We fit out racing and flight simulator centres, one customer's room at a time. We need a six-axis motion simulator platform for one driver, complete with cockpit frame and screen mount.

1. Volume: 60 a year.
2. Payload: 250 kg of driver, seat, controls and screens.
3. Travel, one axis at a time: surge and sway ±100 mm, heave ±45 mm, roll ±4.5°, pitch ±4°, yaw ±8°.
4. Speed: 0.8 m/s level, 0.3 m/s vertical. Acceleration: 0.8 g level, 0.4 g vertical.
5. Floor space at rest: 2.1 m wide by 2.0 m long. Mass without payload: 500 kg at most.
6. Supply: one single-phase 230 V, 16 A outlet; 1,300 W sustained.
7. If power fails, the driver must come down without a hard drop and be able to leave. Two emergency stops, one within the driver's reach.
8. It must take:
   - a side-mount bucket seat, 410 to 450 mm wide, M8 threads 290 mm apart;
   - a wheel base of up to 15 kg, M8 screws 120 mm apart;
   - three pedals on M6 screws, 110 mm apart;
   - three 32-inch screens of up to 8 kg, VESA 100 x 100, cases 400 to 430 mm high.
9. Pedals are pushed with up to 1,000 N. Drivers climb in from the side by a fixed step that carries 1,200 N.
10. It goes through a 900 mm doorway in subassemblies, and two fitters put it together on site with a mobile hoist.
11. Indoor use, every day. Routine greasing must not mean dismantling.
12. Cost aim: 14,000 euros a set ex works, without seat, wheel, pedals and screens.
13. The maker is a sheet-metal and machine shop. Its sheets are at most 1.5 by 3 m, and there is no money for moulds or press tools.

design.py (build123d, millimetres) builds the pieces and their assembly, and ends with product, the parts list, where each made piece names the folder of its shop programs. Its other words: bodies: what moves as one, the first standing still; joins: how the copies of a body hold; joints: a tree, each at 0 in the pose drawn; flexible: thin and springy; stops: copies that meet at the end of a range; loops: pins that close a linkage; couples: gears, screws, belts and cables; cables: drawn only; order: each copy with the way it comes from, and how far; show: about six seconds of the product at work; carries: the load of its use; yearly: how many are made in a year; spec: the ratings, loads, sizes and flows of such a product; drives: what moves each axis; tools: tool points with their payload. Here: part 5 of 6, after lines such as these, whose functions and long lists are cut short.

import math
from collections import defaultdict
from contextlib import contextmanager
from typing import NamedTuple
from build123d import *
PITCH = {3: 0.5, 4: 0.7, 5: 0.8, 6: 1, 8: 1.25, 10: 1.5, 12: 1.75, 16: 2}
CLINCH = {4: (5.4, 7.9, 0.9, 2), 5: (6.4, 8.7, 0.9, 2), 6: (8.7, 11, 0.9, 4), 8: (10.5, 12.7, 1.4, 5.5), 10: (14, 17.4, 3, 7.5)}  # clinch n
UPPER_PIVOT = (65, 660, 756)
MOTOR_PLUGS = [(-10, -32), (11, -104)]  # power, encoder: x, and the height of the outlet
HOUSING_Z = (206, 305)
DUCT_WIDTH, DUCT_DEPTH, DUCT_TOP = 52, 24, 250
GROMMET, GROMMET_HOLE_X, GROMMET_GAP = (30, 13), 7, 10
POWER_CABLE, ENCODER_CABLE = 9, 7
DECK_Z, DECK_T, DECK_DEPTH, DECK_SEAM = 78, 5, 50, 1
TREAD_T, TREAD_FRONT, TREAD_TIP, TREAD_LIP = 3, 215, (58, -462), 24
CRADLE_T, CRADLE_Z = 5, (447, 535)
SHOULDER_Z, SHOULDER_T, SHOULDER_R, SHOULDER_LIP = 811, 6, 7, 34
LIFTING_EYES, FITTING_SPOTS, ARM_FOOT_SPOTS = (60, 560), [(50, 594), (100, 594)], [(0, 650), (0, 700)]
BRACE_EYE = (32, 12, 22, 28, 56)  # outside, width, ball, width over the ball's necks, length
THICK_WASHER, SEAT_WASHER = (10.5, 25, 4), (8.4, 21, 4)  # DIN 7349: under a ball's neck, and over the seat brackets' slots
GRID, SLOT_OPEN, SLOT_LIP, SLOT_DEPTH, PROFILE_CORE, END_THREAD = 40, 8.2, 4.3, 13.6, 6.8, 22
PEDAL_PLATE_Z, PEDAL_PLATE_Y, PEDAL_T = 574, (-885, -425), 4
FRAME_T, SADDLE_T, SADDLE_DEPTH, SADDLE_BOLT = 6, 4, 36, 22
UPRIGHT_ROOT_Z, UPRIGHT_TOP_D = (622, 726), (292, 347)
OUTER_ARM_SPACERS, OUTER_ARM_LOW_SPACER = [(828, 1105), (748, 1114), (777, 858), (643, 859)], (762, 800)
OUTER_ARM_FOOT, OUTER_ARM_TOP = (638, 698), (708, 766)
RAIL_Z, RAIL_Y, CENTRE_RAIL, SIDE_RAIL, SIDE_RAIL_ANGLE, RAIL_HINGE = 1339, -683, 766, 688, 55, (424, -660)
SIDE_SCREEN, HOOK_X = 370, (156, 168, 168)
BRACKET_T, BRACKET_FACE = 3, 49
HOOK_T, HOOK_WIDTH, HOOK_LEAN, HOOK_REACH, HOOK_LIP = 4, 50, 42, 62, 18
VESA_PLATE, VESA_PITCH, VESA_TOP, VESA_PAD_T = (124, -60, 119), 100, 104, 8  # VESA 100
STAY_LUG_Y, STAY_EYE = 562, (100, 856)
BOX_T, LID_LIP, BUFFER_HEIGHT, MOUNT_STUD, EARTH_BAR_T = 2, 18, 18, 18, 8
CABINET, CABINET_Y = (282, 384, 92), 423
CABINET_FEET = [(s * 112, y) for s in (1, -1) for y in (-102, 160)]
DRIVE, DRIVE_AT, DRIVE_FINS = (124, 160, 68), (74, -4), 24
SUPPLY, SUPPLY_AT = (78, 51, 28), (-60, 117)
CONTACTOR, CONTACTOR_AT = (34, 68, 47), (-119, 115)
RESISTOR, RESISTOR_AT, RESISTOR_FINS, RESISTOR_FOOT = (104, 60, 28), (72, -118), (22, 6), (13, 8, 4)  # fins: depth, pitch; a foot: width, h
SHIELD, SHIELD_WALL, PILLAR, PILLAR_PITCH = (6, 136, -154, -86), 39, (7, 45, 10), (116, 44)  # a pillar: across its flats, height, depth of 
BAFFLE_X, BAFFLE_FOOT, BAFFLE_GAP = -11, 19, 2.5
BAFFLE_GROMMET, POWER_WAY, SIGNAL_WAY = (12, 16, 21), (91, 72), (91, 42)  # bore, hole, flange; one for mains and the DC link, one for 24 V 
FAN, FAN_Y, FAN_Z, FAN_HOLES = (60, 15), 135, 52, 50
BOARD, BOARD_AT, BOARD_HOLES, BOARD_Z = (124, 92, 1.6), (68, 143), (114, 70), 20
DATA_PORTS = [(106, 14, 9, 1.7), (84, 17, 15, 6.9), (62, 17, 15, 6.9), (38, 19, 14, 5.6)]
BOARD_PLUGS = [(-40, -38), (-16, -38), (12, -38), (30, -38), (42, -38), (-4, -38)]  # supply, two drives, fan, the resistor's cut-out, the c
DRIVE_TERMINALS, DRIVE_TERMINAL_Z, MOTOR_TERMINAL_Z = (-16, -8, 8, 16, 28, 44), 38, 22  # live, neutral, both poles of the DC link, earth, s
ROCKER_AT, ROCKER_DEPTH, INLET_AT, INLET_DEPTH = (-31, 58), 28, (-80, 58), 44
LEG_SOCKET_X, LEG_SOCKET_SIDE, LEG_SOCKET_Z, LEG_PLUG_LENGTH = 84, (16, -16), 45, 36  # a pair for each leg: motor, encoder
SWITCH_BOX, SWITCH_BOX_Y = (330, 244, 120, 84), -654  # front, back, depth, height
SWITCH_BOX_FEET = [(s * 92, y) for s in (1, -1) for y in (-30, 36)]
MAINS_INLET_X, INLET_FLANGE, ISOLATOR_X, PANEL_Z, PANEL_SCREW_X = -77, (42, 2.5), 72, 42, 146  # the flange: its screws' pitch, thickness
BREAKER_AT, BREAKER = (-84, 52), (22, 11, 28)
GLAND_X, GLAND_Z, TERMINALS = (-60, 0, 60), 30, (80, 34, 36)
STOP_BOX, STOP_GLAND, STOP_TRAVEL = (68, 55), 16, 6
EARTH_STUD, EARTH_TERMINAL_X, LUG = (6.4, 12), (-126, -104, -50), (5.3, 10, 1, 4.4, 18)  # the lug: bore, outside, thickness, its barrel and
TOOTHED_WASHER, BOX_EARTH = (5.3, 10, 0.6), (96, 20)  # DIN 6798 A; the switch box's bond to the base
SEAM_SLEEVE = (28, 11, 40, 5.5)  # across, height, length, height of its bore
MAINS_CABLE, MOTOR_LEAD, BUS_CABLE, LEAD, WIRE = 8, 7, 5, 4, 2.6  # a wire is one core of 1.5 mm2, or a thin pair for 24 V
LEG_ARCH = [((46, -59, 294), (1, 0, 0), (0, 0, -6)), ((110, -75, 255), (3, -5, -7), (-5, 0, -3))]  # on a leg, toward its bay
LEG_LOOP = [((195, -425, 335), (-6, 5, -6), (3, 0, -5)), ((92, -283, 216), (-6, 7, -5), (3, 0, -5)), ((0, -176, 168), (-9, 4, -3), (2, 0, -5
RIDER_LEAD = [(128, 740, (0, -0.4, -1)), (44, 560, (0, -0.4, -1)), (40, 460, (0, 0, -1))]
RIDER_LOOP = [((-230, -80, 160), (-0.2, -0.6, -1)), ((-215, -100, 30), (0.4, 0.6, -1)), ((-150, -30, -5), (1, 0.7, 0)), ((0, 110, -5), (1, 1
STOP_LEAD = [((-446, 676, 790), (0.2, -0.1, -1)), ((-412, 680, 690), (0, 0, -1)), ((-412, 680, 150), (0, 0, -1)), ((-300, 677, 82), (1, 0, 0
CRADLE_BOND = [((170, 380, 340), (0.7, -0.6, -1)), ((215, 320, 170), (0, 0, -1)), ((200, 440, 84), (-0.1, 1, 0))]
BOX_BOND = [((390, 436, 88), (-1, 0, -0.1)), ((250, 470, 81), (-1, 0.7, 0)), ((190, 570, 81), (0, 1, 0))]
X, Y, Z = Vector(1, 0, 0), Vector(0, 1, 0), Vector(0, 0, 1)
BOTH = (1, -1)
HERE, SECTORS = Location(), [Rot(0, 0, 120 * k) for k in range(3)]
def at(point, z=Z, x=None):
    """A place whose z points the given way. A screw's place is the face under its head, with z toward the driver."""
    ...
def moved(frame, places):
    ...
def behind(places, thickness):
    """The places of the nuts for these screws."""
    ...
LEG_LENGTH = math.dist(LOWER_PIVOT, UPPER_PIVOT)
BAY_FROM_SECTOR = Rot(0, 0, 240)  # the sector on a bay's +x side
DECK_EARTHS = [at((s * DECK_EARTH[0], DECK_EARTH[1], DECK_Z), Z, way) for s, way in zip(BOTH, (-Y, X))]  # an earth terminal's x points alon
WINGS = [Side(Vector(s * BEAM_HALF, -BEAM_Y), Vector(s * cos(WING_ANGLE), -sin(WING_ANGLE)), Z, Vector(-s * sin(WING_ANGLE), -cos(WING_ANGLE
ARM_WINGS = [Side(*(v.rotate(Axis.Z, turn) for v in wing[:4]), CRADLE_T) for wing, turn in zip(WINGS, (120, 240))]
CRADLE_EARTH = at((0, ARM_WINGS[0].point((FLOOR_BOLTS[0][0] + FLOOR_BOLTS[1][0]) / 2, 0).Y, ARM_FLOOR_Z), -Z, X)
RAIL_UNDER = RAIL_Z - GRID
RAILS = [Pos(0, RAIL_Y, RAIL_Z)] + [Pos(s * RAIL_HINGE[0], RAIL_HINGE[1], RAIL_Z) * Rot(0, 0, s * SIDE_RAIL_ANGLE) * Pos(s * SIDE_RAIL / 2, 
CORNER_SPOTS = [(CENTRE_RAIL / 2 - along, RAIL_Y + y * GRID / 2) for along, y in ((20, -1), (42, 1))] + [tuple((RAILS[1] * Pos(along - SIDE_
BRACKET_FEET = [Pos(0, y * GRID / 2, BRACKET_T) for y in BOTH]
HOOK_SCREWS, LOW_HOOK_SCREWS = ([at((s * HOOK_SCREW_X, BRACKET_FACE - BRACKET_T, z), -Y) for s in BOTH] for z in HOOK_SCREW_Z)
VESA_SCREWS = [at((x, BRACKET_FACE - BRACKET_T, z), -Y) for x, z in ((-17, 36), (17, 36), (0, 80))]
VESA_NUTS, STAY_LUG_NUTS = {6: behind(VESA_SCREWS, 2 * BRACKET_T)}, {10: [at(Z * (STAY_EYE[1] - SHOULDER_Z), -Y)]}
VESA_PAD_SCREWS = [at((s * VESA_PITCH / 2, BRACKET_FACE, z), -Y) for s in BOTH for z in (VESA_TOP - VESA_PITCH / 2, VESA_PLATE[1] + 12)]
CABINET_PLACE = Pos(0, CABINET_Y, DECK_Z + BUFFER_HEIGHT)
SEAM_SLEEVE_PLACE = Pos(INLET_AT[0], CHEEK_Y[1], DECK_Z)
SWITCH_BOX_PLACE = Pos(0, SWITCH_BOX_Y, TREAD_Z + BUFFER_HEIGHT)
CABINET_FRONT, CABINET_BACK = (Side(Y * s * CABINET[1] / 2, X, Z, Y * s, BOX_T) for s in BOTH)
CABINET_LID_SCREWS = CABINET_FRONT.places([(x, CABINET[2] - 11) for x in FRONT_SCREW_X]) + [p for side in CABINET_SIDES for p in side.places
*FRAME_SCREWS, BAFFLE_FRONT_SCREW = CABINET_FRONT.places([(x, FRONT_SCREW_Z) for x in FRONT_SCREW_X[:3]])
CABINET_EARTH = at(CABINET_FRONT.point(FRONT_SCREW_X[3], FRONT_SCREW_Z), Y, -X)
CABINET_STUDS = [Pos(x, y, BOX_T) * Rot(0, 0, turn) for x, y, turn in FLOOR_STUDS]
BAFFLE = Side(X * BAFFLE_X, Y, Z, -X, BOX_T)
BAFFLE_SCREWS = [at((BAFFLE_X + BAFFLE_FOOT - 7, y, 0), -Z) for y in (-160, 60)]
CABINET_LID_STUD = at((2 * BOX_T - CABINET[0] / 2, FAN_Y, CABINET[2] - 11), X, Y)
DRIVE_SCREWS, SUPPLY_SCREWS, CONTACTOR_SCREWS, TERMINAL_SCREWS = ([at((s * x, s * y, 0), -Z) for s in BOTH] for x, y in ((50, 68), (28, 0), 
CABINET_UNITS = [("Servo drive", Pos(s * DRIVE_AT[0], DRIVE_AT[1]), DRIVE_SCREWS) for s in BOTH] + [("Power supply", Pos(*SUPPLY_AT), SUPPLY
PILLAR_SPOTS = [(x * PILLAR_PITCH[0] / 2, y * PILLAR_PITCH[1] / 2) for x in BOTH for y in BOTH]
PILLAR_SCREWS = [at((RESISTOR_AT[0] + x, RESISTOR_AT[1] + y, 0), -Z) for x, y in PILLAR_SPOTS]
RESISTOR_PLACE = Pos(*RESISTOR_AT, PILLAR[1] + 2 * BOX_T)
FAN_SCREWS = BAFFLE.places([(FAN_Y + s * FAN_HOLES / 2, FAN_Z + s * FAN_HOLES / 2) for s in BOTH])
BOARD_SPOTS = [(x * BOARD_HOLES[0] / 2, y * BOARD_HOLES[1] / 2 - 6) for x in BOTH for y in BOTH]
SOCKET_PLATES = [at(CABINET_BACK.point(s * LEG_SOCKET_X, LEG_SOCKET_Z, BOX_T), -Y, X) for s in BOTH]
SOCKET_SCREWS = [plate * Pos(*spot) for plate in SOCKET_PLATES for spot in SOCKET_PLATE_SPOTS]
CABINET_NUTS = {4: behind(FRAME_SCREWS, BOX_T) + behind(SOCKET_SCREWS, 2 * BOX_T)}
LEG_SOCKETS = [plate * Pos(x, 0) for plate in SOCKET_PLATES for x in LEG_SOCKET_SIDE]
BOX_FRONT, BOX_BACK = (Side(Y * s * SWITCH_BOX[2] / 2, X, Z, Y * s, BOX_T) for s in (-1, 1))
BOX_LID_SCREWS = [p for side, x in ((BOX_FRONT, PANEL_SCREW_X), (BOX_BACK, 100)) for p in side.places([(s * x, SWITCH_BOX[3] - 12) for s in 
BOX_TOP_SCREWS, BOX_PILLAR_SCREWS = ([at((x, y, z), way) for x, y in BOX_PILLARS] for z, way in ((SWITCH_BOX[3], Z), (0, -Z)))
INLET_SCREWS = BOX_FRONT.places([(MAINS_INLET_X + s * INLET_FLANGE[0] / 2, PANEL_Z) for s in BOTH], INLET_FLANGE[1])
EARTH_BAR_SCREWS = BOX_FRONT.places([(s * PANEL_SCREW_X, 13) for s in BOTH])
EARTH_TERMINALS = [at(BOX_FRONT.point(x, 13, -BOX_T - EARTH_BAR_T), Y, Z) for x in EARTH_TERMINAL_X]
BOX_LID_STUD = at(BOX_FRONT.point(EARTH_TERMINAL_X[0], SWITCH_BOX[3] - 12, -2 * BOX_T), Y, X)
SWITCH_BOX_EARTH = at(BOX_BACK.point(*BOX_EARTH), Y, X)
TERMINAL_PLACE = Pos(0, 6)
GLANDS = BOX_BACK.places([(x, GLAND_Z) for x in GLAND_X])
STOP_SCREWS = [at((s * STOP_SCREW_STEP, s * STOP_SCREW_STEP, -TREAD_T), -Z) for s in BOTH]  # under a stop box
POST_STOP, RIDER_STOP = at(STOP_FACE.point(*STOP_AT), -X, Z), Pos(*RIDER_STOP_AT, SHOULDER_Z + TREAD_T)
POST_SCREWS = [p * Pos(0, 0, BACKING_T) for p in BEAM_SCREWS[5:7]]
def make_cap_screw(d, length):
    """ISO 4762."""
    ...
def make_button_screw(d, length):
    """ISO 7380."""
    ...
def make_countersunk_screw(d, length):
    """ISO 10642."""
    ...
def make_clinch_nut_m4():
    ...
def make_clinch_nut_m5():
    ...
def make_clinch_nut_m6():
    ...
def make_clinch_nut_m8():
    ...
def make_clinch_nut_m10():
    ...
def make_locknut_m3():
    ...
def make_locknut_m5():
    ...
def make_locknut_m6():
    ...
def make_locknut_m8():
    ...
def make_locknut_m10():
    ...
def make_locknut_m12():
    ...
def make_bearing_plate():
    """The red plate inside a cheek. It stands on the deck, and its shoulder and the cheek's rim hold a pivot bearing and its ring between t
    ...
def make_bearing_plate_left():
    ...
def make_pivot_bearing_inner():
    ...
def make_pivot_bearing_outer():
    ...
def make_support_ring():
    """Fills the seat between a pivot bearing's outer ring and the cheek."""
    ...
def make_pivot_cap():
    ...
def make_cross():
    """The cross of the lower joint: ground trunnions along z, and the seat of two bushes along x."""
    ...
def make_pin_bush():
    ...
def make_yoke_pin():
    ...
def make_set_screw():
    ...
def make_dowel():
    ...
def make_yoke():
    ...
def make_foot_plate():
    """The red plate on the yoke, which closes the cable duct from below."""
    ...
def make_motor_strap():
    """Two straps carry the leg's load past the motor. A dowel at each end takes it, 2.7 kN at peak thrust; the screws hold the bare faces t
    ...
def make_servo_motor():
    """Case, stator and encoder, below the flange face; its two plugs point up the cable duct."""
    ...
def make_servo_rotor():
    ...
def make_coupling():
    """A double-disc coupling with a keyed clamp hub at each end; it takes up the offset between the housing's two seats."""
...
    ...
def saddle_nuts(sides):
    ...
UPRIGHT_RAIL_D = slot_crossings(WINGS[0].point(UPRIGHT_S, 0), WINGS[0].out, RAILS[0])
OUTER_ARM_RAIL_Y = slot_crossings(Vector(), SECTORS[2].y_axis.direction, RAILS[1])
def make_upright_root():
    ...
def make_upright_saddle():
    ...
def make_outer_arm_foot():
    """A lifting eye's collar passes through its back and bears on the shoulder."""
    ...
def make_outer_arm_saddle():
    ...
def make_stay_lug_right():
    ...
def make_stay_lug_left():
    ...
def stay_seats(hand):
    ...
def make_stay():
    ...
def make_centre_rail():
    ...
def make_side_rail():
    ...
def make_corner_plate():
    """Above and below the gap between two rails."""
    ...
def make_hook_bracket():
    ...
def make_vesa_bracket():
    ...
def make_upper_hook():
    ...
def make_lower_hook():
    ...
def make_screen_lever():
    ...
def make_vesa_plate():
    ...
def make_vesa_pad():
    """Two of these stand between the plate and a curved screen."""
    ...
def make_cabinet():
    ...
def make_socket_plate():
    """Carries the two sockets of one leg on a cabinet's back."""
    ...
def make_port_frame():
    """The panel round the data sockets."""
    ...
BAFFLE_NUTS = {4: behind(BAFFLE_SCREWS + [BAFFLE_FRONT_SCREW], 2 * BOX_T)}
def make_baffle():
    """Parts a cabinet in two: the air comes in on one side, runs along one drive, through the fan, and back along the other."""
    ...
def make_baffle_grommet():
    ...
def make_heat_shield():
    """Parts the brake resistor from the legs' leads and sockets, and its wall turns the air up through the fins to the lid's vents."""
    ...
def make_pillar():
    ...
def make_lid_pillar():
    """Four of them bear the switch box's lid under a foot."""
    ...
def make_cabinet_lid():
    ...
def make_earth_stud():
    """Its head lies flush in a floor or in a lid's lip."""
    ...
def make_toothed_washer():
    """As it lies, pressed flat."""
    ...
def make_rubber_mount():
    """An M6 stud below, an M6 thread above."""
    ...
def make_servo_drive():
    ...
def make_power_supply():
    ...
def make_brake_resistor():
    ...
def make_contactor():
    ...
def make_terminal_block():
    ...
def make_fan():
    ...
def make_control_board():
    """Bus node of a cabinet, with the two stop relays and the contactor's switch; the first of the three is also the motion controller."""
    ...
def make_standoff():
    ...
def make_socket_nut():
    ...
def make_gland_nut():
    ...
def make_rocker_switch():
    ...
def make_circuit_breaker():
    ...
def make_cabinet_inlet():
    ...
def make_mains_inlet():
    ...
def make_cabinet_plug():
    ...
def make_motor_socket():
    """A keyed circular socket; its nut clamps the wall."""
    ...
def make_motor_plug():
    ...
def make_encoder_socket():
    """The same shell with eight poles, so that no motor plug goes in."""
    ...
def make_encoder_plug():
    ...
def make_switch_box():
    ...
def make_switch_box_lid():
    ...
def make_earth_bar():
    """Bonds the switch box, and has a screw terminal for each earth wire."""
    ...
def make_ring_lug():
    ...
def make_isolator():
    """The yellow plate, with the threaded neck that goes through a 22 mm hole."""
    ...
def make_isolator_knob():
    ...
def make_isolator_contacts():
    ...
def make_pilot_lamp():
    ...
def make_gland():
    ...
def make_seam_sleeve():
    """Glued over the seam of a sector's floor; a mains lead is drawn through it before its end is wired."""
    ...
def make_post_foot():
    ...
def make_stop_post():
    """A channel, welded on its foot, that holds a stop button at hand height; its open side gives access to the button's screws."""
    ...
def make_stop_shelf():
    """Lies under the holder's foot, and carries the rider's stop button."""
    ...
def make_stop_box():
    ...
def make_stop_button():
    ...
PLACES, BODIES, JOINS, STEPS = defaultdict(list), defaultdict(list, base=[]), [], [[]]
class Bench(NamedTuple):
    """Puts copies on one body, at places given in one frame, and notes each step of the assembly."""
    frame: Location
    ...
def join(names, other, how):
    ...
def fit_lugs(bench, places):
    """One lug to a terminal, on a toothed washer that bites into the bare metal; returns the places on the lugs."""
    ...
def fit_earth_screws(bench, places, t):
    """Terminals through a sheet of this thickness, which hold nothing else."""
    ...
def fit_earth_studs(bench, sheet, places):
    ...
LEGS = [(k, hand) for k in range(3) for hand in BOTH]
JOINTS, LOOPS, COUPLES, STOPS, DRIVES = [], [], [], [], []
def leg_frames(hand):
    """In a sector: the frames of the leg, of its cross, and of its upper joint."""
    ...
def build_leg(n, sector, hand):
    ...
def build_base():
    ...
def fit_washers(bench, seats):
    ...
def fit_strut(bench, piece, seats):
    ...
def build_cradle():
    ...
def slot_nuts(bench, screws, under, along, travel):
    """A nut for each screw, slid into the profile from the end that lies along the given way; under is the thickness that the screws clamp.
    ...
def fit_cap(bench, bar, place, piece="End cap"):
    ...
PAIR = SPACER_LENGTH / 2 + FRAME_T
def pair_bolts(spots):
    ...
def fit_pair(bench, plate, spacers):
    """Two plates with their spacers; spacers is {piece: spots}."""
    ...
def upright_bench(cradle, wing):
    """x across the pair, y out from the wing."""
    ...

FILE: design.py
def build_screen_mount():
    cradle = Bench(HERE, "cradle")
    arms, uprights = [cradle.within(SECTORS[k]) for k in (2, 1)], [upright_bench(cradle, wing) for wing in WINGS]
    for s, side, arm, wing in zip(BOTH, ("right", "left"), arms, WINGS):
        arm.nutted(f"Stay lug {side}", STAY_LUG_NUTS, Pos(s * STAY_EYE[0], STAY_LUG_Y, SHOULDER_Z), Z, 30)
        arm.screw("Button screw M8x20", [Pos(s * x, y, SHOULDER_Z + CRADLE_T) for x, y in FITTING_SPOTS])
        if s > 0:
            fit_stop(arm, "rider stop", "Stop shelf", RIDER_STOP)
            arm.put("Holder", HERE, Z, 30)
            arm.screw("Button screw M8x20", [Pos(-x, y, SHOULDER_Z + 2 * TREAD_T) for x, y in FITTING_SPOTS])
        high, low = stay_seats(s)
        fit_washers(cradle, [low])
        with arm.group(f"stay {side}", X * -s + Y * 0.16, 46):
            fit_strut(cradle, "Stay", [high, low])
        cradle.screw("Button screw M10x45", [low * Pos(0, 0, BRACE_EYE[3] / 2)])
        for piece, along in (("Thick washer", 0), ("Short spacer", THICK_WASHER[2])):
            cradle.each(piece, [high * Rot(turn, 0, 0) * Pos(0, 0, BRACE_EYE[3] / 2 + along) for turn in (0, 180)], Z, 30)
        cradle.screw("Button screw M10x90", [high * Rot(180, 0, 0) * Pos(0, 0, PAIR)])
        cradle.screw("Locknut M10", [high * Pos(0, 0, PAIR)], 20)
        with arm.group(f"outer arm {side}", Z, 100):
            fit_pair(arm, "Outer arm plate", {"Spacer": OUTER_ARM_SPACERS, "Black spacer": [OUTER_ARM_LOW_SPACER]})
        arm.screw("Button screw M8x16", pair_bolts(outer_arm_saddle_spots()[:2]))
    hanging = [[bench.frame * at((0, y, RAIL_UNDER - SADDLE_T), -Z) for bench in benches for y in ys] for benches, ys in ((uprights, UPRIGHT_RAIL_D), (arms[:1], OUTER_ARM_RAIL_Y), (arms[1:], OUTER_ARM_RAIL_Y))]
    corners = [at((s * x, y, RAIL_Z - GRID / 2 + up * (GRID / 2 + PEDAL_T)), Z * up) for s in BOTH for up in BOTH for x, y in CORNER_SPOTS]
    screens = [rail * Pos(s * (SIDE_SCREEN - SIDE_RAIL / 2), 0) for rail, s in zip(RAILS, (0, 1, -1))]
    with cradle.group("screen rails", Z, 100):
        for k, (rail, screen) in enumerate(zip(RAILS, screens)):
            length, along, hand = SIDE_RAIL if k else CENTRE_RAIL, rail.x_axis.direction, (1, 1, -1)[k]
            with cradle.group(f"rail {k + 1}", Z, 60):
                bar = cradle.put("Side rail" if k else "Centre rail", rail * at((-length / 2, 0, -GRID / 2), X, Y))
                on_rail = [p for p in corners if (p.position.X * hand > CENTRE_RAIL / 2 if k else abs(p.position.X) < CENTRE_RAIL / 2)]
                brackets = [screen * Pos(x, 0, PEDAL_T - BRACKET_T) * p for x in (-HOOK_X[k], 0, HOOK_X[k]) for p in BRACKET_FEET]
                slot_nuts(cradle, on_rail + hanging[k] + brackets, PEDAL_T, along, length + 20)
                for s in BOTH:
                    fit_cap(cradle, bar, rail * at((s * length / 2, 0, -GRID / 2), X * s, Y), "Wide end cap")
        for up in BOTH:
            cradle.each("Corner plate", [Pos(s * RAIL_HINGE[0], RAIL_HINGE[1], RAIL_Z - GRID / 2 + up * (GRID + PEDAL_T) / 2) * Rot(0, 90 - 90 * s, 0) for s in BOTH], Z * up, 20)
        cradle.screw("Button screw M8x16", corners)
        for benches, piece, sides in ((uprights, "Upright saddle", UPRIGHT_TOP_D), (arms, "Outer arm saddle", OUTER_ARM_TOP)):
            for bench in benches:
                bench.nutted(piece, saddle_nuts(sides), Pos(0, 0, RAIL_UNDER), -Z, 20)
        cradle.screw("Button screw M8x16", [p for row in hanging for p in row])
    for upright, arm in zip(uprights, arms):
        upright.screw("Button screw M8x16", pair_bolts(upright_saddle_spots()[2:]))
        arm.screw("Button screw M8x16", pair_bolts(outer_arm_saddle_spots()[2:]))
    for k, screen in enumerate(screens):
        for x in (-HOOK_X[k], HOOK_X[k], 0):
            bracket = cradle.within(screen * Pos(x, 0))
            with bracket.group(f"bracket {k + 1} at {x}", Y, 120):
                if x:
                    bracket.put("Hook bracket")
                    bracket.put("Upper hook", HERE, Y, 20)
                    bracket.put("Lower hook", HERE, Y, 20)
                    bracket.screw("Button screw M6x16", HOOK_SCREWS + LOW_HOOK_SCREWS)
                    bracket.screw("Locknut M6", behind(HOOK_SCREWS + LOW_HOOK_SCREWS, BRACKET_T + HOOK_T), 12)
                else:
                    bracket.nutted("VESA plate", VESA_NUTS)
                    bracket.each("VESA pad", [Pos(s * VESA_PITCH / 2, 0) for s in BOTH], Y, 20)
                    bracket.screw("Button screw M5x10", VESA_PAD_SCREWS)
                    bracket.put("VESA bracket", HERE, -Y, 20)
                    bracket.screw("Button screw M6x12", VESA_SCREWS[:2])
            bracket.screw("Button screw M8x16", BRACKET_FEET[:1])
            bracket.screw("Clamping lever", [BRACKET_FEET[1] * Rot(0, 0, 90)], 20)
        cradle.within(screen).put("Screen lever", at(VESA_SCREWS[2].position, -Y, -Z), -Y, 16)


CABLES = []
SHEATH, LIVE, NEUTRAL, EARTH, LINK, HOT_LEAD = "black rubber", "#6b3a1e plastic", "#2a5fc4 plastic", "#7fb62a plastic", "black plastic", "white silicone"
CABINETS = [Bench(frame * CABINET_PLACE, "base") for frame in SECTORS]


def run(bench, *stations):
    """A stretch of cable through (point, heading) pairs."""
    return [[bench.body, bench.point(*point), bench.way(Vector(way).normalized())] for point, way in stations]


def backward(stretch):
    return [[body, point, [-v for v in way]] for body, point, way in stretch[::-1]]


def cable(d, finish, through):
    CABLES.append({"d": d, "finish": finish, "through": through})


def wire_leg(leg, sector, hand):
    """Motor cable and encoder cable: up the duct, over and down beside the leg, then in a free loop across the bay to the next cabinet."""
    bay, box, y = Bench(SECTORS[(sector + hand) % 3], "base"), CABINETS[(sector - hand) % 3], GROMMET_PLACE.position.Y

    def handed(x, y, z):
        return Vector(hand * x, y, z)

    for d, side, (plug_x, plug_z), socket in zip((POWER_CABLE, ENCODER_CABLE), (-1, 1), MOTOR_PLUGS, LEG_SOCKET_SIDE):
        x = side * GROMMET_HOLE_X
        arch, loop = ([(handed(*p) + handed(*apart) * side * hand + Z * hand * 12 * (not p[0]), handed(*way)) for p, way, apart in stations] for stations in (LEG_ARCH, LEG_LOOP))
        duct = run(leg, ((plug_x, y, HOUSING_Z[0] + plug_z), Z), ((x, y, DUCT_TOP - 12), Z), ((x, y, DUCT_TOP + 5), Z), *arch)
        cable(d, SHEATH, duct + run(bay, *loop) + run(box, ((socket - hand * LEG_SOCKET_X, -CABINET[1] / 2 - BOX_T - LEG_PLUG_LENGTH, LEG_SOCKET_Z), Y)))


def under_cabinet(box, x, y, z, lane, rise=0):
    """From a port in a cabinet's front, round and back under its floor."""
    floor = MAINS_CABLE / 2 + 0.5 - BUFFER_HEIGHT
    return run(box, ((x, y, z), Y), ((x, y + (z - floor) / 2, (z + floor) / 2), -Z), ((x, y, floor), -Y), ((lane, 40, floor + rise), -Y), ((lane, 20 - CABINET[1] / 2, floor + rise), -Y))


def from_lug(bench, terminal):
    """The start of an earth wire, in the barrel of its lug."""
    return run(bench, ((terminal * Pos(LUG[4], 0, TOOTHED_WASHER[2] + LUG[3] / 2)).position, terminal.x_axis.direction))


def earth_wire(bench, terminal, *stations, end=()):
    cable(WIRE, EARTH, from_lug(bench, terminal) + run(bench, *stations) + backward(end))


def drive_terminals(side):
    return [Vector(side * DRIVE_AT[0] + x, DRIVE_AT[1] + DRIVE[1] / 2, DRIVE_TERMINAL_Z) for x in DRIVE_TERMINALS]


def through_baffle(way, y=0, z=0):
    return Vector(BAFFLE_X + BOX_T / 2, way[0] + y, way[1] + z)


def wire_cabinet_power(box):
    """Single cores: inlet, rocker, contactor and both drives; the supply hangs ahead of the contactor."""
    inlet, rocker = (Vector(x, CABINET[1] / 2 - depth, z) for (x, z), depth in ((INLET_AT, INLET_DEPTH), (ROCKER_AT, ROCKER_DEPTH)))
    supply, contactor = Vector(*SUPPLY_AT, BOX_T + SUPPLY[2]), Vector(*CONTACTOR_AT, BOX_T + CONTACTOR[2])
    first, second = drive_terminals(-1), drive_terminals(1)
    for k, (finish, s) in enumerate(zip((LIVE, NEUTRAL), BOTH)):
        up, pole = Z * 5 * s, contactor - X * 7 * s
        cable(WIRE, finish, run(box, (inlet + X * 6 + up, -Y), ((inlet + rocker) / 2 - X * 2 - Y * 26 + up, X), (rocker - X * 10 + up, Y)))
        cable(WIRE, finish, run(box, (rocker + X * 8 + up, -Y), (supply + Vector(34, 13 - 5 * s, 0), -Z)))
        cable(WIRE, finish, run(box, (rocker + up, -Y), (rocker + Vector(-26, -44, 9) + up, -X), (pole + Vector(16 + 4 * s, 12, 18) + up, -X), (pole + Y * 14, -Z)))
        cable(WIRE, finish, run(box, (pole - Y * 24, Z), (pole + Vector(17, -24 + 7 * k, 14), X), (first[k] + Vector(0, 13 + 5 * k, 12), -Z), (first[k], -Y)))
        way = through_baffle(POWER_WAY, 2.6, 2.6 * s)
        cable(WIRE, finish, run(box, (pole - Y * 9, Z), (pole + Vector(22, -9, 23 + 3 * s), X), (way - X * 20, X), (way + X * 10, X), (second[k] + Vector(-20 - 8 * k, 18 + 4 * k, 34 + 2.6 * s), X), (second[k] + Vector(0, 16 + 4 * k, 14), -Z), (second[k], -Y)))
        way, a, b = through_baffle(POWER_WAY, -2.6, 2.6 * s), first[2 + k], second[3 - k]
        cable(WIRE, LINK, run(box, (a, Y), (a + Vector(0, 12, 14), Z), (way - X * 24, X), (way + X * 66, X), (b + Vector(0, 12, 14), -Z), (b, -Y)))
    to_lid, to_inlet, to_supply, to_first, to_second = CABINET_STUDS
    for stud, ends in ((to_inlet, [(inlet + Vector(-5, -12, -15), (0, -0.3, 1)), (inlet - X * 7, Y)]),
                       (to_supply, [(supply + Vector(-4, 23, 12), -Y), (supply + Vector(-4, 11, 0), -Z)]),
                       (to_first, [(first[4] + Y * 62, -Y), (first[4], -Y)])):
        earth_wire(box, stud, (stud.position + Vector(0, -28, 14), Z), *ends)
    earth_wire(box, to_second, (second[4] + Vector(0, 11, -18), Z), (second[4], -Y))
    corner = to_lid.position
    earth_wire(box, to_lid, (corner + Vector(-30, 0, 16), Z), (corner + Vector(-17, 8, 34), X), (corner + Vector(-5, -4, 44), -Y), (corner + Vector(-18, -16, 52), -X), (corner + Vector(-32, 2, 66), (0, 0.2, 1)), end=from_lug(box, CABINET_LID_STUD))
    earth_wire(box, CABINET_EARTH, end=from_lug(box.within(CABINET_PLACE.inverse()), DECK_EARTHS[1]))
    rear, resistor = DRIVE_AT[1] - DRIVE[1] / 2, RESISTOR_PLACE.position + Vector(-RESISTOR[0] / 2, 0, 14)
    for k in range(2):
        start = resistor + Y * (4 - 8 * k)
        cable(WIRE, HOT_LEAD, run(box, (start, -X), (start + Vector(-20, 0, -18), -Z), (start + Vector(-8, 0, -40 - 8 * k), X), ((28 + 8 * k, rear, 22 - 8 * k), Y)))
    for x, d in [(s * LEG_SOCKET_X + x, d) for s in BOTH for x, d in zip(LEG_SOCKET_SIDE, (MOTOR_LEAD, LEAD))]:
        cable(d, SHEATH, run(box, ((x, 14 - BOX_T - CABINET[1] / 2, LEG_SOCKET_Z), Y), ((x, rear - 42, MOTOR_TERMINAL_Z), Y), ((x, rear, MOTOR_TERMINAL_Z), Y)))


def wire_cabinet_signals(box):
    front, rear, over = DRIVE_AT[1] + DRIVE[1] / 2, DRIVE_AT[1] - DRIVE[1] / 2, BOX_T + DRIVE[2] + 8
    feed, to_first, to_second, fan, cut_out, coil = (Vector(BOARD_AT[0] + x, BOARD_AT[1] + y, BOARD_Z + BOARD[2]) for x, y in BOARD_PLUGS)
    supply, contactor = Vector(*SUPPLY_AT, BOX_T + SUPPLY[2]), Vector(*CONTACTOR_AT, BOX_T)
    feed_way, bus_way, coil_way = (through_baffle(SIGNAL_WAY, y, z) for y, z in ((2.6, -2.2), (-2.6, 0), (2, 2.6)))
    cable(WIRE, SHEATH, run(box, (supply + Vector(22, -14, 0), Z), (feed_way - X * 6, X), (feed_way + X * 10, X), (feed, -Z)))
    cable(LEAD, SHEATH, run(box, (drive_terminals(-1)[5], Y), (bus_way - X * 5, X), (bus_way + X * 24, X), (to_first + Vector(-8, -3, 16), (1, 0.4, -0.7)), (to_first, -Z)))
    cable(WIRE, SHEATH, run(box, (contactor + Vector(CONTACTOR[0] / 2, -8, 36), X), (coil_way + Vector(-44, 9, 0), X), (coil_way - X * 6, X), (coil_way + X * 12, X), (coil + Vector(-18, 3, 24), X), (coil, -Z)))
    cable(LEAD, SHEATH, run(box, (to_second, Z), (to_second + Vector(20, -7, 20), (1, -0.3, 0)), (drive_terminals(1)[5], -Y)))
    cable(WIRE, SHEATH, run(box, (fan, Z), ((fan.X - 34, fan.Y + 6, 66), (-1, 0, 0.2)), ((BAFFLE_X + BOX_T + FAN[1], FAN_Y - 24, FAN_Z + 18), -X)))
    switch = RESISTOR_PLACE.position + Vector(RESISTOR[0] / 2, 0, 20)
    cable(WIRE, HOT_LEAD, run(box, (cut_out, Z), ((switch.X + 8, front - 6, over), -Y), ((switch.X + 10, rear - 12, over), -Y), (switch, -X)))


def wire_switch_box(box):
    wall = -SWITCH_BOX[2] / 2
    near, far = (TERMINAL_PLACE.position.Y + s * TERMINALS[1] / 2 for s in (-1, 1))
    breaker, contacts = Vector(BREAKER_AT[0], -wall - BREAKER[2], BREAKER_AT[1]), Vector(ISOLATOR_X - 22, wall + 44, PANEL_Z + 6)
    cable(WIRE, LIVE, run(box, ((MAINS_INLET_X - 6, wall + 30, PANEL_Z + 7), Y), (breaker - X * 6, Y)))
    cable(WIRE, LIVE, run(box, (breaker + X * 6, -Y), ((MAINS_INLET_X + 20, 0, PANEL_Z + 11), (1, -0.4, 0)), (contacts + Z * 5, X)))
    cable(WIRE, NEUTRAL, run(box, ((MAINS_INLET_X + 6, wall + 30, PANEL_Z - 5), Y), ((MAINS_INLET_X + 26, contacts.Y, PANEL_Z + 1), X), (contacts - Z * 5, X)))
    for finish, s in ((LIVE, 1), (NEUTRAL, -1)):
        cable(WIRE, finish, run(box, ((ISOLATOR_X - 8 + 4 * s, wall + 56, PANEL_Z - 16), Y), ((ISOLATOR_X - 24, near + 23 + 4 * s, PANEL_Z - 16), -X), ((TERMINALS[0] / 2, near + 23 + 4 * s, PANEL_Z - 16), -X)))
        cable(1.6, finish, run(box, ((3 * s, wall + 24, PANEL_Z), Y), ((3 * s, near, 26), Y)))
    to_lid, to_inlet, to_block = EARTH_TERMINALS
    lid_x, inlet_x, block_x = EARTH_TERMINAL_X
    earth_wire(box, to_inlet, ((inlet_x - 2, wall + 26, PANEL_Z + 4), Y), ((inlet_x + 8, wall + 42, PANEL_Z), X), ((MAINS_INLET_X - 10, wall + 30, PANEL_Z), -Y))
    earth_wire(box, to_lid, ((lid_x, wall + 30, 56), Y), ((lid_x + 20, wall + 62, 66), X), ((lid_x + 40, wall + 32, 72), -Y), end=from_lug(box, BOX_LID_STUD))
    earth_wire(box, to_block, ((block_x + 12, wall + 18, 42), (1, 0.5, 0)), ((-24, near - 20, 26), (0.1, 0.7, -1)), ((-24, near, 14), Y))
    deck = Bench(BAY_FROM_SECTOR, "base")
    earth_wire(box, SWITCH_BOX_EARTH, end=from_lug(deck, DECK_EARTHS[0]) + backward(run(deck, *BOX_BOND)))
    for k, x, lane in zip((1, 0, 2), GLAND_X, (-60, -30, 60)):
        inside = run(box, ((x / 2, far, GLAND_Z), Y)) if not x else run(box, ((math.copysign(TERMINALS[0] / 2, x), far - 3, GLAND_Z), (x / 60, 0.4, 0)))
        outside = run(box, ((x, -wall - 10, GLAND_Z), Y), ((x, 27 - wall, GLAND_Z), Y)) + run(Bench(HERE, "base"), ((x, -420, DECK_Z + 14), Y), ((x, -300, DECK_Z + 6), Y))
        lead = under_cabinet(CABINETS[k], INLET_AT[0], CABINET[1] / 2 + 50, INLET_AT[1], lane)
        lead[3:4] = run(Bench(SECTORS[k], "base"), *[((SEAM_SLEEVE_PLACE * Pos(0, s * SEAM_SLEEVE[2] / 2, SEAM_SLEEVE[3])).position, -Y) for s in BOTH])
        cable(MAINS_CABLE, SHEATH, inside + outside + backward(lead))


def wire_bus():
    def port(k, number, lane):
        x, _, _, axis = DATA_PORTS[number]
        z = BOARD_Z + BOARD[2] + axis
        return run(CABINETS[k], ((x, CABINET[1] / 2 - 10, z), Y)) + under_cabinet(CABINETS[k], x, CABINET[1] / 2 + 14, z, lane, 7.5)

    cable(BUS_CABLE, SHEATH, port(1, 1, 90) + backward(port(0, 2, 12)))
    cable(BUS_CABLE, SHEATH, port(0, 1, 90) + backward(port(2, 2, 30)))
    gland = (POST_STOP * Pos(-STOP_BOX[0] / 2 - STOP_GLAND, 0, STOP_BOX[1] / 2)).position
    cable(BUS_CABLE, SHEATH, run(Bench(HERE, "base"), (gland, -Z), *STOP_LEAD) + backward(port(0, 3, 0)[:2]))
    arm, gland = Bench(SECTORS[2], "cradle"), (RIDER_STOP * Pos(-STOP_BOX[0] / 2 - STOP_GLAND, 0, STOP_BOX[1] / 2)).position
    beside = [(ARM_WINGS[1].point(s, z, BUS_CABLE), way) for s, z, way in RIDER_LEAD]
    down = run(arm, (gland, -X), (gland + Vector(-26, -6, -30), -Z), *beside)
    cable(BUS_CABLE, SHEATH, down + run(CABINETS[2], *RIDER_LOOP) + backward(port(2, 3, 0)[:4]))


def bond_cradle():
    """The rod ends are lined and don't conduct, so a slack lead earths the cradle from the rear deck."""
    deck = Bench(HERE, "base")
    cable(LEAD, EARTH, from_lug(deck.on("cradle"), CRADLE_EARTH) + run(deck, *CRADLE_BOND) + backward(from_lug(deck, DECK_EARTHS[0])))

def fit_lid(box, piece, size, screws, stud):
    with box.group(f"{piece.lower()} {len(PLACES[piece]) + 1} with stud", Z, 90):
        lid = box.nutted(piece, {size: behind(screws, 2 * BOX_T)})
        fit_earth_studs(box, lid, [stud])


def build_cabinet(k):
    box = CABINETS[k]
    wire_cabinet_power(box)
    wire_cabinet_signals(box)
    with box.group(f"cabinet {k + 1}", Z, 100):
        shell = box.nutted("Cabinet", CABINET_NUTS)
        join(box.each("Standoff", [Pos(BOARD_AT[0] + x, BOARD_AT[1] + y) for x, y in BOARD_SPOTS], -Z, 20), shell, "press")
        fit_earth_studs(box, shell, CABINET_STUDS)
        fit_earth_screws(box, [CABINET_EARTH], BOX_T)
        with box.group(f"baffle {k + 1} with fan"):
            baffle = box.nutted("Baffle", BAFFLE_NUTS)
            join(box.screw("Baffle grommet", BAFFLE.places([POWER_WAY, SIGNAL_WAY]), 10), baffle, "snap")
            box.put("Fan", at(BAFFLE.point(FAN_Y, FAN_Z, -BOX_T), X, Y), X, 20)
            box.screw("Button screw M4x12", FAN_SCREWS)
        box.screw("Button screw M4x8", BAFFLE_SCREWS + [BAFFLE_FRONT_SCREW])
        box.screw("Socket plate", SOCKET_PLATES, 10)
        box.screw("Button screw M4x8", SOCKET_SCREWS)
        box.screw("Motor socket", LEG_SOCKETS[::2], 20)
        box.screw("Encoder socket", LEG_SOCKETS[1::2], 20)
        box.screw("Socket nut", behind(LEG_SOCKETS, BOX_T), 20)
        for piece, place, screws in CABINET_UNITS:
            box.put(piece, place * Pos(0, 0, BOX_T), Z, 100)
            box.screw("Button screw M4x8", moved(place, screws))
        box.screw("Pillar", behind(PILLAR_SCREWS, BOX_T), 100)
        box.screw("Button screw M4x8", PILLAR_SCREWS)
        for piece, spot in (("Rocker switch", ROCKER_AT), ("Cabinet inlet", INLET_AT)):
            part = box.put(piece, at(CABINET_FRONT.point(*spot), Y, -X), Y, 50)
            join(part, shell, "snap")
    box.screw("Button screw M6x8", [Pos(x, y, BOX_T) for x, y in CABINET_FEET], 100)
    box.put("Heat shield", HERE, Z, 50)
    box.put("Brake resistor", RESISTOR_PLACE, Z, 50)
    box.screw("Button screw M4x16", [RESISTOR_PLACE * Pos(x, y, RESISTOR_FOOT[1]) for x, y in PILLAR_SPOTS], 55)
    box.put("Control board", Pos(*BOARD_AT, BOARD_Z), Z, 90)
    box.screw("Button screw M3x8", [Pos(BOARD_AT[0] + x, BOARD_AT[1] + y, BOARD_Z + BOARD[2]) for x, y in BOARD_SPOTS], 90)
    fit_lid(box, "Cabinet lid", 4, CABINET_LID_SCREWS, CABINET_LID_STUD)
    box.put("Port frame", HERE, Y, 10)
    box.screw("Button screw M4x8", CABINET_LID_SCREWS[2:] + moved(Pos(0, BOX_T), FRAME_SCREWS))
    box.screw("Button screw M4x10", moved(Pos(0, BOX_T), CABINET_LID_SCREWS[:2]))
    box.screw("Motor plug", LEG_SOCKETS[::2], 10)
    box.screw("Encoder plug", LEG_SOCKETS[1::2], 10)
    join(box.put("Cabinet plug", at(CABINET_FRONT.point(*INLET_AT), Y, -X), Y, 25), part, "press")  # held by the grip of its contacts, and pulled out by hand


def build_switch_box():
    box = Bench(SWITCH_BOX_PLACE, "base")
    wire_switch_box(box)
    with box.group("switch box"):
        shell = box.put("Switch box")
        box.screw("Gland", GLANDS, 15)
        box.screw("Gland nut", behind(GLANDS, BOX_T), 40)
        box.put("Terminal block", TERMINAL_PLACE * Pos(0, 0, BOX_T), Z, 90)
        box.screw("Button screw M4x8", moved(TERMINAL_PLACE, TERMINAL_SCREWS))
        box.screw("Lid pillar", behind(BOX_PILLAR_SCREWS, BOX_T), 90)
        box.screw("Button screw M4x8", BOX_PILLAR_SCREWS)
        fit_earth_screws(box, [SWITCH_BOX_EARTH], BOX_T)
    box.screw("Button screw M6x8", [Pos(x, y, BOX_T) for x, y in SWITCH_BOX_FEET], 90)
    with box.group("earth bar", Z, 90):
        box.put("Earth bar")
        box.screw("Button screw M5x8", fit_lugs(box, EARTH_TERMINALS))
    box.screw("Button screw M5x10", EARTH_BAR_SCREWS)
    box.put("Mains inlet", BOX_FRONT.places([(MAINS_INLET_X, PANEL_Z)])[0], -Y, 40)
    box.screw("Button screw M3x10", INLET_SCREWS)
    box.screw("Locknut M3", behind(INLET_SCREWS, INLET_FLANGE[1] + BOX_T), 40)
    join(box.put("Circuit breaker", at(BOX_BACK.point(*BREAKER_AT), Y, -X), Y, 35), shell, "snap")
    join(box.put("Pilot lamp", BOX_FRONT.places([(0, PANEL_Z)])[0], -Y, 40), shell, "snap")
    isolator = BOX_FRONT.places([(ISOLATOR_X, PANEL_Z)])[0]
    handle = box.step([box.copy("Isolator", isolator), box.on("isolator knob").copy("Isolator knob", isolator)], -Y, 20)
    JOINTS.append({"name": "isolator", "type": "hinge", "on": "base", "moves": "isolator knob", "at": box.point(*isolator.position), "axis": box.way(-Y), "range": [0, 90], "holds_by": handle})
    box.put("Isolator contacts", isolator, Y, 14)
    fit_lid(box, "Switch box lid", 5, BOX_LID_SCREWS, BOX_LID_STUD)
    box.screw("Button screw M5x8", BOX_LID_SCREWS)
    box.screw("Button screw M4x8", BOX_TOP_SCREWS)


def fit_stop(bench, name, carrier, place, foot=None):
    out = place.z_axis.direction
    with bench.group(f"{name} unit", Z, 30):
        holder = bench.put(carrier)
        if foot:
            join(holder, bench.put(foot, HERE, -Z, 20), "weld")  # a fillet weld all round
        unit = bench.step([bench.copy("Stop box", place), bench.on(f"{name} button").copy("Stop button", place * Pos(0, 0, STOP_BOX[1]))], out, 30)
        bench.screw("Countersunk screw M4x10", moved(place, STOP_SCREWS))
    JOINTS.append({"name": name, "type": "slide", "on": bench.body, "moves": f"{name} button", "at": bench.point(*place.position), "axis": bench.way(out), "range": [-STOP_TRAVEL, 0], "holds_by": unit})


def build_electrics():
    for k in range(3):
        build_cabinet(k)
    build_switch_box()
    wire_bus()
    bond_cradle()


def build_stop_post():
    """Goes on after the legs, as its foot stands before the cheek screws of one of them."""
    base = Bench(HERE, "base")
    fit_stop(base, "stop", "Stop post", POST_STOP, "Post foot")
    base.screw("Button screw M6x20", POST_SCREWS)


build_base()
build_electrics()
for number, (sector_number, leg_hand) in enumerate(LEGS, 1):
    build_leg(number, sector_number, leg_hand)
build_stop_post()
build_cradle()
build_screen_mount()


def strokes(surge=0, sway=0, heave=0, roll=0, pitch=0, yaw=0):
    """The six leg strokes that give the cradle this pose."""
    centre = Pos(0, 0, UPPER_PIVOT[2])
    pose = Pos(sway, -surge, heave) * centre * Rot(pitch, roll, yaw) * centre.inverse()
    ends = [(SECTORS[k] * leg_frames(hand)[0], pose * SECTORS[k] * leg_frames(hand)[2]) for k, hand in LEGS]
    return {f"leg {n}": round((high.position - low.position).length - LEG_LENGTH, 1) for n, (low, high) in enumerate(ends, 1)}


def copies(piece, shape):
    return [shape.moved(place) for place in PLACES[piece]]


def made(folder, material, finish, **more):
    return {"folder": folder, "material": material, "finish": finish, **more}


def thread(male, d, start, end, pitch=None, x=0, y=0):
    return {"male": male, "d": d, "pitch": pitch or PITCH[d], "from": [x, y, start], "to": [x, y, end]}


def locking_clinch_nut(size):
    _, _, sunk, height = CLINCH[size]
    return {"bought": f"self-locking clinch nut M{size}, hardened", "finish": "zinc steel", "threads": [thread(False, size, height, -sunk)]}


def hexagon_spacer(height):
    flats, _, depth = PILLAR
    return {"bought": f"hexagon spacer {flats} x {height}, M4 in both ends", "material": "stainless steel 303", "finish": "stainless steel", "threads": [thread(False, 4, 0, depth), thread(False, 4, height, height - depth)]}


def feet(screws):
    return [thread(False, 4, 0, 8, x=p.position.X, y=p.position.Y) for p in screws]


STEEL, ALUMINIUM, ALUMINIUM_SHEET, PROFILE = "mild steel S235", "aluminium 6061-T6", "aluminium 5052-H32", "aluminium 6063-T6"
STRONG_STEEL = "structural steel S355"
BLACK, RED, ANODISED = "#26292b paint", "#d8142c paint", "#222527 anodised"
SERVO = "brushless servo motor 230 V 1 kW, 3.18 N m at 3000 rpm, 80 mm flange, with 17-bit encoder"
BALL_SCREW = "ball screw 16 x 10 C7 with flanged nut, ends machined"
THRUST = "matched pair of angular contact bearings 7201 B-2RS, back to back, 12 x 32 x 20"
PIVOT = "spherical plain bearing GE20, PTFE-lined, 20 x 35 x 16, C0 78 kN"
ROD_END = "rod end bearing SA16, M16"
BRACE_END = "high-misalignment rod end M12, bore 10"
ISOLATOR = "rotary isolator handle, red on yellow, for a 22 mm hole"
STOP_BUTTON = "emergency stop button 40 mm in a box with a cable gland, latching, two normally closed contacts"
SOCKET = {"finish": "nickel", "grams": 14, "threads": [thread(True, 16, 0, -14, 1), thread(True, 16, 2, 8, 1)]}
PLUG = {"finish": "nickel", "grams": 22, "threads": [thread(False, 16, 2.5, 8, 1)]}
SCREW_STANDARDS = {"Cap screw": "ISO4762", "Button screw": "ISO7380", "Countersunk screw": "ISO10642"}

if __name__ == "__main__":
    assembly = Compound(children=[
        *copies("Clinch nut M4", make_clinch_nut_m4()),  # Clinch nut M4
        *copies("Clinch nut M5", make_clinch_nut_m5()),  # Clinch nut M5
        *copies("Clinch nut M6", make_clinch_nut_m6()),  # Clinch nut M6
        *copies("Clinch nut M8", make_clinch_nut_m8()),  # Clinch nut M8
        *copies("Clinch nut M10", make_clinch_nut_m10()),  # Clinch nut M10
        *copies("Locknut M3", make_locknut_m3()),  # Locknut M3
        *copies("Locknut M5", make_locknut_m5()),  # Locknut M5
        *copies("Locknut M6", make_locknut_m6()),  # Locknut M6
        *copies("Locknut M8", make_locknut_m8()),  # Locknut M8
        *copies("Locknut M10", make_locknut_m10()),  # Locknut M10
        *copies("Locknut M12", make_locknut_m12()),  # Locknut M12
        *copies("Bearing plate", make_bearing_plate()),  # Bearing plate
        *copies("Bearing plate left", make_bearing_plate_left()),  # Bearing plate left
        *copies("Pivot bearing inner", make_pivot_bearing_inner()),  # Pivot bearing inner
        *copies("Pivot bearing outer", make_pivot_bearing_outer()),  # Pivot bearing outer
        *copies("Cross", make_cross()),  # Cross
        *copies("Support ring", make_support_ring()),  # Support ring
        *copies("Pivot cap", make_pivot_cap()),  # Pivot cap
        *copies("Pin bush", make_pin_bush()),  # Pin bush
        *copies("Yoke pin", make_yoke_pin()),  # Yoke pin
        *copies("Set screw", make_set_screw()),  # Set screw
        *copies("Yoke", make_yoke()),  # Yoke
        *copies("Foot plate", make_foot_plate()),  # Foot plate
        *copies("Motor strap", make_motor_strap()),  # Motor strap
        *copies("Dowel", make_dowel()),  # Dowel
        *copies("Servo motor", make_servo_motor()),  # Servo motor
        *copies("Servo rotor", make_servo_rotor()),  # Servo rotor
        *copies("Coupling", make_coupling()),  # Coupling
        *copies("Bearing housing", make_bearing_housing()),  # Bearing housing
        *copies("Thrust bearing inner", make_thrust_bearing_inner()),  # Thrust bearing inner
        *copies("Thrust bearing outer", make_thrust_bearing_outer()),  # Thrust bearing outer
        *copies("Bearing locknut", make_bearing_locknut()),  # Bearing locknut
        *copies("Screw key", make_screw_key()),  # Screw key
        *copies("Steady clip", make_steady_clip()),  # Steady clip
        *copies("Bearing cap", make_bearing_cap()),  # Bearing cap
        *copies("Lower buffer", make_lower_buffer()),  # Lower buffer
        *copies("Upper buffer", make_upper_buffer()),  # Upper buffer
        *copies("Striker", make_striker()),  # Striker
        *copies("Ball screw", make_ball_screw()),  # Ball screw
        *copies("Ball nut", make_ball_nut()),  # Ball nut
        *copies("Grease nipple", make_grease_nipple()),  # Grease nipple
        *copies("Steady ring", make_steady_ring()),  # Steady ring
        *copies("Piston", make_piston()),  # Piston
        *copies("Piston key", make_piston_key()),  # Piston key
        *copies("Guide band", make_guide_band()),  # Guide band
        *copies("Rod", make_rod()),  # Rod
        *copies("Casing", make_casing()),  # Casing
        *copies("Top block", make_top_block()),  # Top block
        *copies("Tie bolt", make_tie_bolt()),  # Tie bolt
        *copies("Rod bush", make_rod_bush()),  # Rod bush
        *copies("Wiper", make_wiper()),  # Wiper
        *copies("Red plate", make_red_plate()),  # Red plate
        *copies("Top plate", make_top_plate()),  # Top plate
        *copies("Rod head", make_rod_head()),  # Rod head
        *copies("Jam nut M16", make_jam_nut_m16()),  # Jam nut M16
        *copies("Tab washer", make_tab_washer()),  # Tab washer
        *copies("Rod end", make_rod_end()),  # Rod end
        *copies("Rod end ball", make_rod_end_ball()),  # Rod end ball
        *copies("Ball spacer", make_ball_spacer()),  # Ball spacer
        *copies("Joint block", make_joint_block()),  # Joint block
        *copies("Shroud", make_shroud()),  # Shroud
        *copies("Back cover", make_back_cover()),  # Back cover
        *copies("Cable duct", make_cable_duct()),  # Cable duct
        *copies("Grommet", make_grommet()),  # Grommet
        *copies("Deck", make_deck()),  # Deck
        *copies("Inner deck", make_inner_deck()),  # Inner deck
        *copies("Cheek rib", make_cheek_rib()),  # Cheek rib
        *copies("Cheek spacer", make_cheek_spacer()),  # Cheek spacer
        *copies("Cross rib", make_cross_rib()),  # Cross rib
        *copies("End rib", make_end_rib()),  # End rib
        *copies("Edge beam", make_edge_beam()),  # Edge beam
        *copies("Inner beam", make_inner_beam()),  # Inner beam
        *copies("Side angle", make_side_angle()),  # Side angle
        *copies("Levelling foot", make_levelling_foot()),  # Levelling foot
        *copies("Link bar", make_link_bar()),  # Link bar
        *copies("Fishplate", make_fishplate()),  # Fishplate
        *copies("Link doubler", make_link_doubler()),  # Link doubler
        *copies("Inner link", make_inner_link()),  # Inner link
        *copies("Spacer", make_spacer()),  # Spacer
        *copies("Tread bracket", make_tread_bracket()),  # Tread bracket
        *copies("Tread", make_tread()),  # Tread
        *copies("Tread panel", make_tread_panel()),  # Tread panel
        *copies("Step panel", make_step_panel()),  # Step panel
        *copies("Step riser", make_step_riser()),  # Step riser
        *copies("Step leg right", make_step_leg_right()),  # Step leg right
        *copies("Step leg left", make_step_leg_left()),  # Step leg left
        *copies("Lower tread", make_lower_tread()),  # Lower tread
        *copies("Upper tread", make_upper_tread()),  # Upper tread
        *copies("Cradle side", make_cradle_side()),  # Cradle side
        *copies("Cradle front", make_cradle_front()),  # Cradle front
        *copies("Inner window plate", make_inner_window_plate()),  # Inner window plate
        *copies("Outer window plate", make_outer_window_plate()),  # Outer window plate
        *copies("Shoulder", make_shoulder()),  # Shoulder
        *copies("Arm shelf", make_arm_shelf()),  # Arm shelf
        *copies("Arm floor", make_arm_floor()),  # Arm floor
        *copies("Corner gusset", make_corner_gusset()),  # Corner gusset
        *copies("Cross member", make_cross_member()),  # Cross member
        *copies("Foot deck", make_foot_deck()),  # Foot deck
        *copies("Lifting eye", make_lifting_eye()),  # Lifting eye
        *copies("Brace eye", make_brace_eye()),  # Brace eye
        *copies("Brace eye ball", make_brace_eye_ball()),  # Brace eye ball
        *copies("Thick washer", make_thick_washer()),  # Thick washer
        *copies("Seat washer", make_seat_washer()),  # Seat washer
        *copies("Jam nut M12", make_jam_nut_m12()),  # Jam nut M12
        *copies("Long brace rear", make_long_brace_rear()),  # Long brace rear
        *copies("Long brace front", make_long_brace_front()),  # Long brace front
        *copies("Cross brace", make_cross_brace()),  # Cross brace
        *copies("Brace fork", make_brace_fork()),  # Brace fork
        *copies("Spring pin", make_spring_pin()),  # Spring pin
        *copies("Front post", make_front_post()),  # Front post
        *copies("Rear post", make_rear_post()),  # Rear post
        *copies("Wheel rail", make_wheel_rail()),  # Wheel rail
        *copies("Pedal rail", make_pedal_rail()),  # Pedal rail
        *copies("Seat rail", make_seat_rail()),  # Seat rail
        *copies("End cap", make_end_cap()),  # End cap
        *copies("Wide end cap", make_wide_end_cap()),  # Wide end cap
        *copies("Slot nut", make_slot_nut()),  # Slot nut
        *copies("Clamping lever", make_clamping_lever()),  # Clamping lever
        *copies("Post plate", make_post_plate()),  # Post plate
        *copies("Post tie", make_post_tie()),  # Post tie
        *copies("Bridge", make_bridge()),  # Bridge
        *copies("Wheel deck", make_wheel_deck()),  # Wheel deck
        *copies("Pedal yoke", make_pedal_yoke()),  # Pedal yoke
        *copies("Pedal box", make_pedal_box()),  # Pedal box
        *copies("Pedal plate", make_pedal_plate()),  # Pedal plate
        *copies("Seat bracket", make_seat_bracket()),  # Seat bracket
        *copies("Holder", make_holder()),  # Holder
        *copies("Upright plate", make_upright_plate()),  # Upright plate
        *copies("Outer arm plate", make_outer_arm_plate()),  # Outer arm plate
        *copies("Black spacer", make_black_spacer()),  # Black spacer
        *copies("Short spacer", make_short_spacer()),  # Short spacer
        *copies("Upright root", make_upright_root()),  # Upright root
        *copies("Upright saddle", make_upright_saddle()),  # Upright saddle
        *copies("Outer arm foot", make_outer_arm_foot()),  # Outer arm foot
        *copies("Outer arm saddle", make_outer_arm_saddle()),  # Outer arm saddle
        *copies("Stay lug right", make_stay_lug_right()),  # Stay lug right
        *copies("Stay lug left", make_stay_lug_left()),  # Stay lug left
        *copies("Stay", make_stay()),  # Stay
        *copies("Centre rail", make_centre_rail()),  # Centre rail
        *copies("Side rail", make_side_rail()),  # Side rail
        *copies("Corner plate", make_corner_plate()),  # Corner plate
        *copies("Hook bracket", make_hook_bracket()),  # Hook bracket
        *copies("VESA bracket", make_vesa_bracket()),  # VESA bracket
        *copies("Upper hook", make_upper_hook()),  # Upper hook
        *copies("Lower hook", make_lower_hook()),  # Lower hook
        *copies("Screen lever", make_screen_lever()),  # Screen lever
        *copies("VESA plate", make_vesa_plate()),  # VESA plate
        *copies("VESA pad", make_vesa_pad()),  # VESA pad
        *copies("Cabinet", make_cabinet()),  # Cabinet
        *copies("Cabinet lid", make_cabinet_lid()),  # Cabinet lid
        *copies("Port frame", make_port_frame()),  # Port frame
        *copies("Socket plate", make_socket_plate()),  # Socket plate
        *copies("Baffle", make_baffle()),  # Baffle
        *copies("Baffle grommet", make_baffle_grommet()),  # Baffle grommet
        *copies("Heat shield", make_heat_shield()),  # Heat shield
        *copies("Pillar", make_pillar()),  # Pillar
        *copies("Lid pillar", make_lid_pillar()),  # Lid pillar
        *copies("Earth stud", make_earth_stud()),  # Earth stud
        *copies("Toothed washer", make_toothed_washer()),  # Toothed washer
        *copies("Rubber mount", make_rubber_mount()),  # Rubber mount
        *copies("Servo drive", make_servo_drive()),  # Servo drive
        *copies("Power supply", make_power_supply()),  # Power supply
        *copies("Brake resistor", make_brake_resistor()),  # Brake resistor
        *copies("Contactor", make_contactor()),  # Contactor
        *copies("Terminal block", make_terminal_block()),  # Terminal block
        *copies("Fan", make_fan()),  # Fan
        *copies("Control board", make_control_board()),  # Control board
        *copies("Standoff", make_standoff()),  # Standoff
        *copies("Socket nut", make_socket_nut()),  # Socket nut
        *copies("Gland nut", make_gland_nut()),  # Gland nut
        *copies("Gland", make_gland()),  # Gland
        *copies("Rocker switch", make_rocker_switch()),  # Rocker switch
        *copies("Cabinet inlet", make_cabinet_inlet()),  # Cabinet inlet
        *copies("Circuit breaker", make_circuit_breaker()),  # Circuit breaker
        *copies("Cabinet plug", make_cabinet_plug()),  # Cabinet plug
        *copies("Mains inlet", make_mains_inlet()),  # Mains inlet
        *copies("Motor socket", make_motor_socket()),  # Motor socket
        *copies("Motor plug", make_motor_plug()),  # Motor plug
        *copies("Encoder socket", make_encoder_socket()),  # Encoder socket
        *copies("Encoder plug", make_encoder_plug()),  # Encoder plug
        *copies("Switch box", make_switch_box()),  # Switch box
        *copies("Switch box lid", make_switch_box_lid()),  # Switch box lid
        *copies("Earth bar", make_earth_bar()),  # Earth bar
        *copies("Ring lug", make_ring_lug()),  # Ring lug
        *copies("Isolator", make_isolator()),  # Isolator
        *copies("Isolator knob", make_isolator_knob()),  # Isolator knob
        *copies("Isolator contacts", make_isolator_contacts()),  # Isolator contacts
        *copies("Pilot lamp", make_pilot_lamp()),  # Pilot lamp
        *copies("Seam sleeve", make_seam_sleeve()),  # Seam sleeve
        *copies("Post foot", make_post_foot()),  # Post foot
        *copies("Stop post", make_stop_post()),  # Stop post
        *copies("Stop shelf", make_stop_shelf()),  # Stop shelf
        *copies("Stop box", make_stop_box()),  # Stop box
        *copies("Stop button", make_stop_button()),  # Stop button
        *copies("Button screw M3x8", make_button_screw(3, 8)),  # Button screw M3x8
        *copies("Button screw M3x10", make_button_screw(3, 10)),  # Button screw M3x10

        *copies("Button screw M4x8", make_button_screw(4, 8)),  # Button screw M4x8
        *copies("Button screw M4x10", make_button_screw(4, 10)),  # Button screw M4x10
        *copies("Button screw M4x12", make_button_screw(4, 12)),  # Button screw M4x12
        *copies("Button screw M4x16", make_button_screw(4, 16)),  # Button screw M4x16
        *copies("Button screw M5x8", make_button_screw(5, 8)),  # Button screw M5x8
        *copies("Button screw M5x10", make_button_screw(5, 10)),  # Button screw M5x10
        *copies("Button screw M5x12", make_button_screw(5, 12)),  # Button screw M5x12
        *copies("Button screw M5x16", make_button_screw(5, 16)),  # Button screw M5x16
        *copies("Button screw M6x8", make_button_screw(6, 8)),  # Button screw M6x8
        *copies("Button screw M6x10", make_button_screw(6, 10)),  # Button screw M6x10
        *copies("Button screw M6x12", make_button_screw(6, 12)),  # Button screw M6x12
        *copies("Button screw M6x16", make_button_screw(6, 16)),  # Button screw M6x16
        *copies("Button screw M6x20", make_button_screw(6, 20)),  # Button screw M6x20
        *copies("Button screw M8x16", make_button_screw(8, 16)),  # Button screw M8x16
        *copies("Button screw M8x20", make_button_screw(8, 20)),  # Button screw M8x20
        *copies("Button screw M8x25", make_button_screw(8, 25)),  # Button screw M8x25
        *copies("Button screw M8x50", make_button_screw(8, 50)),  # Button screw M8x50
        *copies("Button screw M10x20", make_button_screw(10, 20)),  # Button screw M10x20
        *copies("Button screw M10x45", make_button_screw(10, 45)),  # Button screw M10x45
        *copies("Button screw M10x50", make_button_screw(10, 50)),  # Button screw M10x50
        *copies("Button screw M10x90", make_button_screw(10, 90)),  # Button screw M10x90
        *copies("Cap screw M5x30", make_cap_screw(5, 30)),  # Cap screw M5x30
        *copies("Cap screw M5x35", make_cap_screw(5, 35)),  # Cap screw M5x35
        *copies("Cap screw M6x20", make_cap_screw(6, 20)),  # Cap screw M6x20
        *copies("Cap screw M8x16", make_cap_screw(8, 16)),  # Cap screw M8x16
        *copies("Cap screw M8x20", make_cap_screw(8, 20)),  # Cap screw M8x20
        *copies("Cap screw M8x25", make_cap_screw(8, 25)),  # Cap screw M8x25
        *copies("Cap screw M8x120", make_cap_screw(8, 120)),  # Cap screw M8x120
        *copies("Cap screw M12x90", make_cap_screw(12, 90)),  # Cap screw M12x90
        *copies("Countersunk screw M4x10", make_countersunk_screw(4, 10)),  # Countersunk screw M4x10
        *copies("Countersunk screw M5x25", make_countersunk_screw(5, 25)),  # Countersunk screw M5x25
        *copies("Countersunk screw M6x16", make_countersunk_screw(6, 16)),  # Countersunk screw M6x16
        *copies("Countersunk screw M6x20", make_countersunk_screw(6, 20)),  # Countersunk screw M6x20
        *copies("Countersunk screw M8x25", make_countersunk_screw(8, 25)),  # Countersunk screw M8x25
        *copies("Countersunk screw M8x30", make_countersunk_screw(8, 30)),  # Countersunk screw M8x30
    ])

product = {
    "name": "Six-axis motion simulator platform",
    "yearly": 60,
    "pieces": {
        "Clinch nut M4": {"bought": "CLINCH M4"},
        "Clinch nut M5": {"bought": "CLINCH M5"},
        "Clinch nut M6": {"bought": "CLINCH M6"},
        "Clinch nut M8": locking_clinch_nut(8),
        "Clinch nut M10": locking_clinch_nut(10),
        "Locknut M3": {"bought": "ISO10511 M3"},
        "Locknut M5": {"bought": "ISO7040 M5"},
        "Locknut M6": {"bought": "ISO7040 M6"},
        "Locknut M8": {"bought": "ISO7040 M8"},
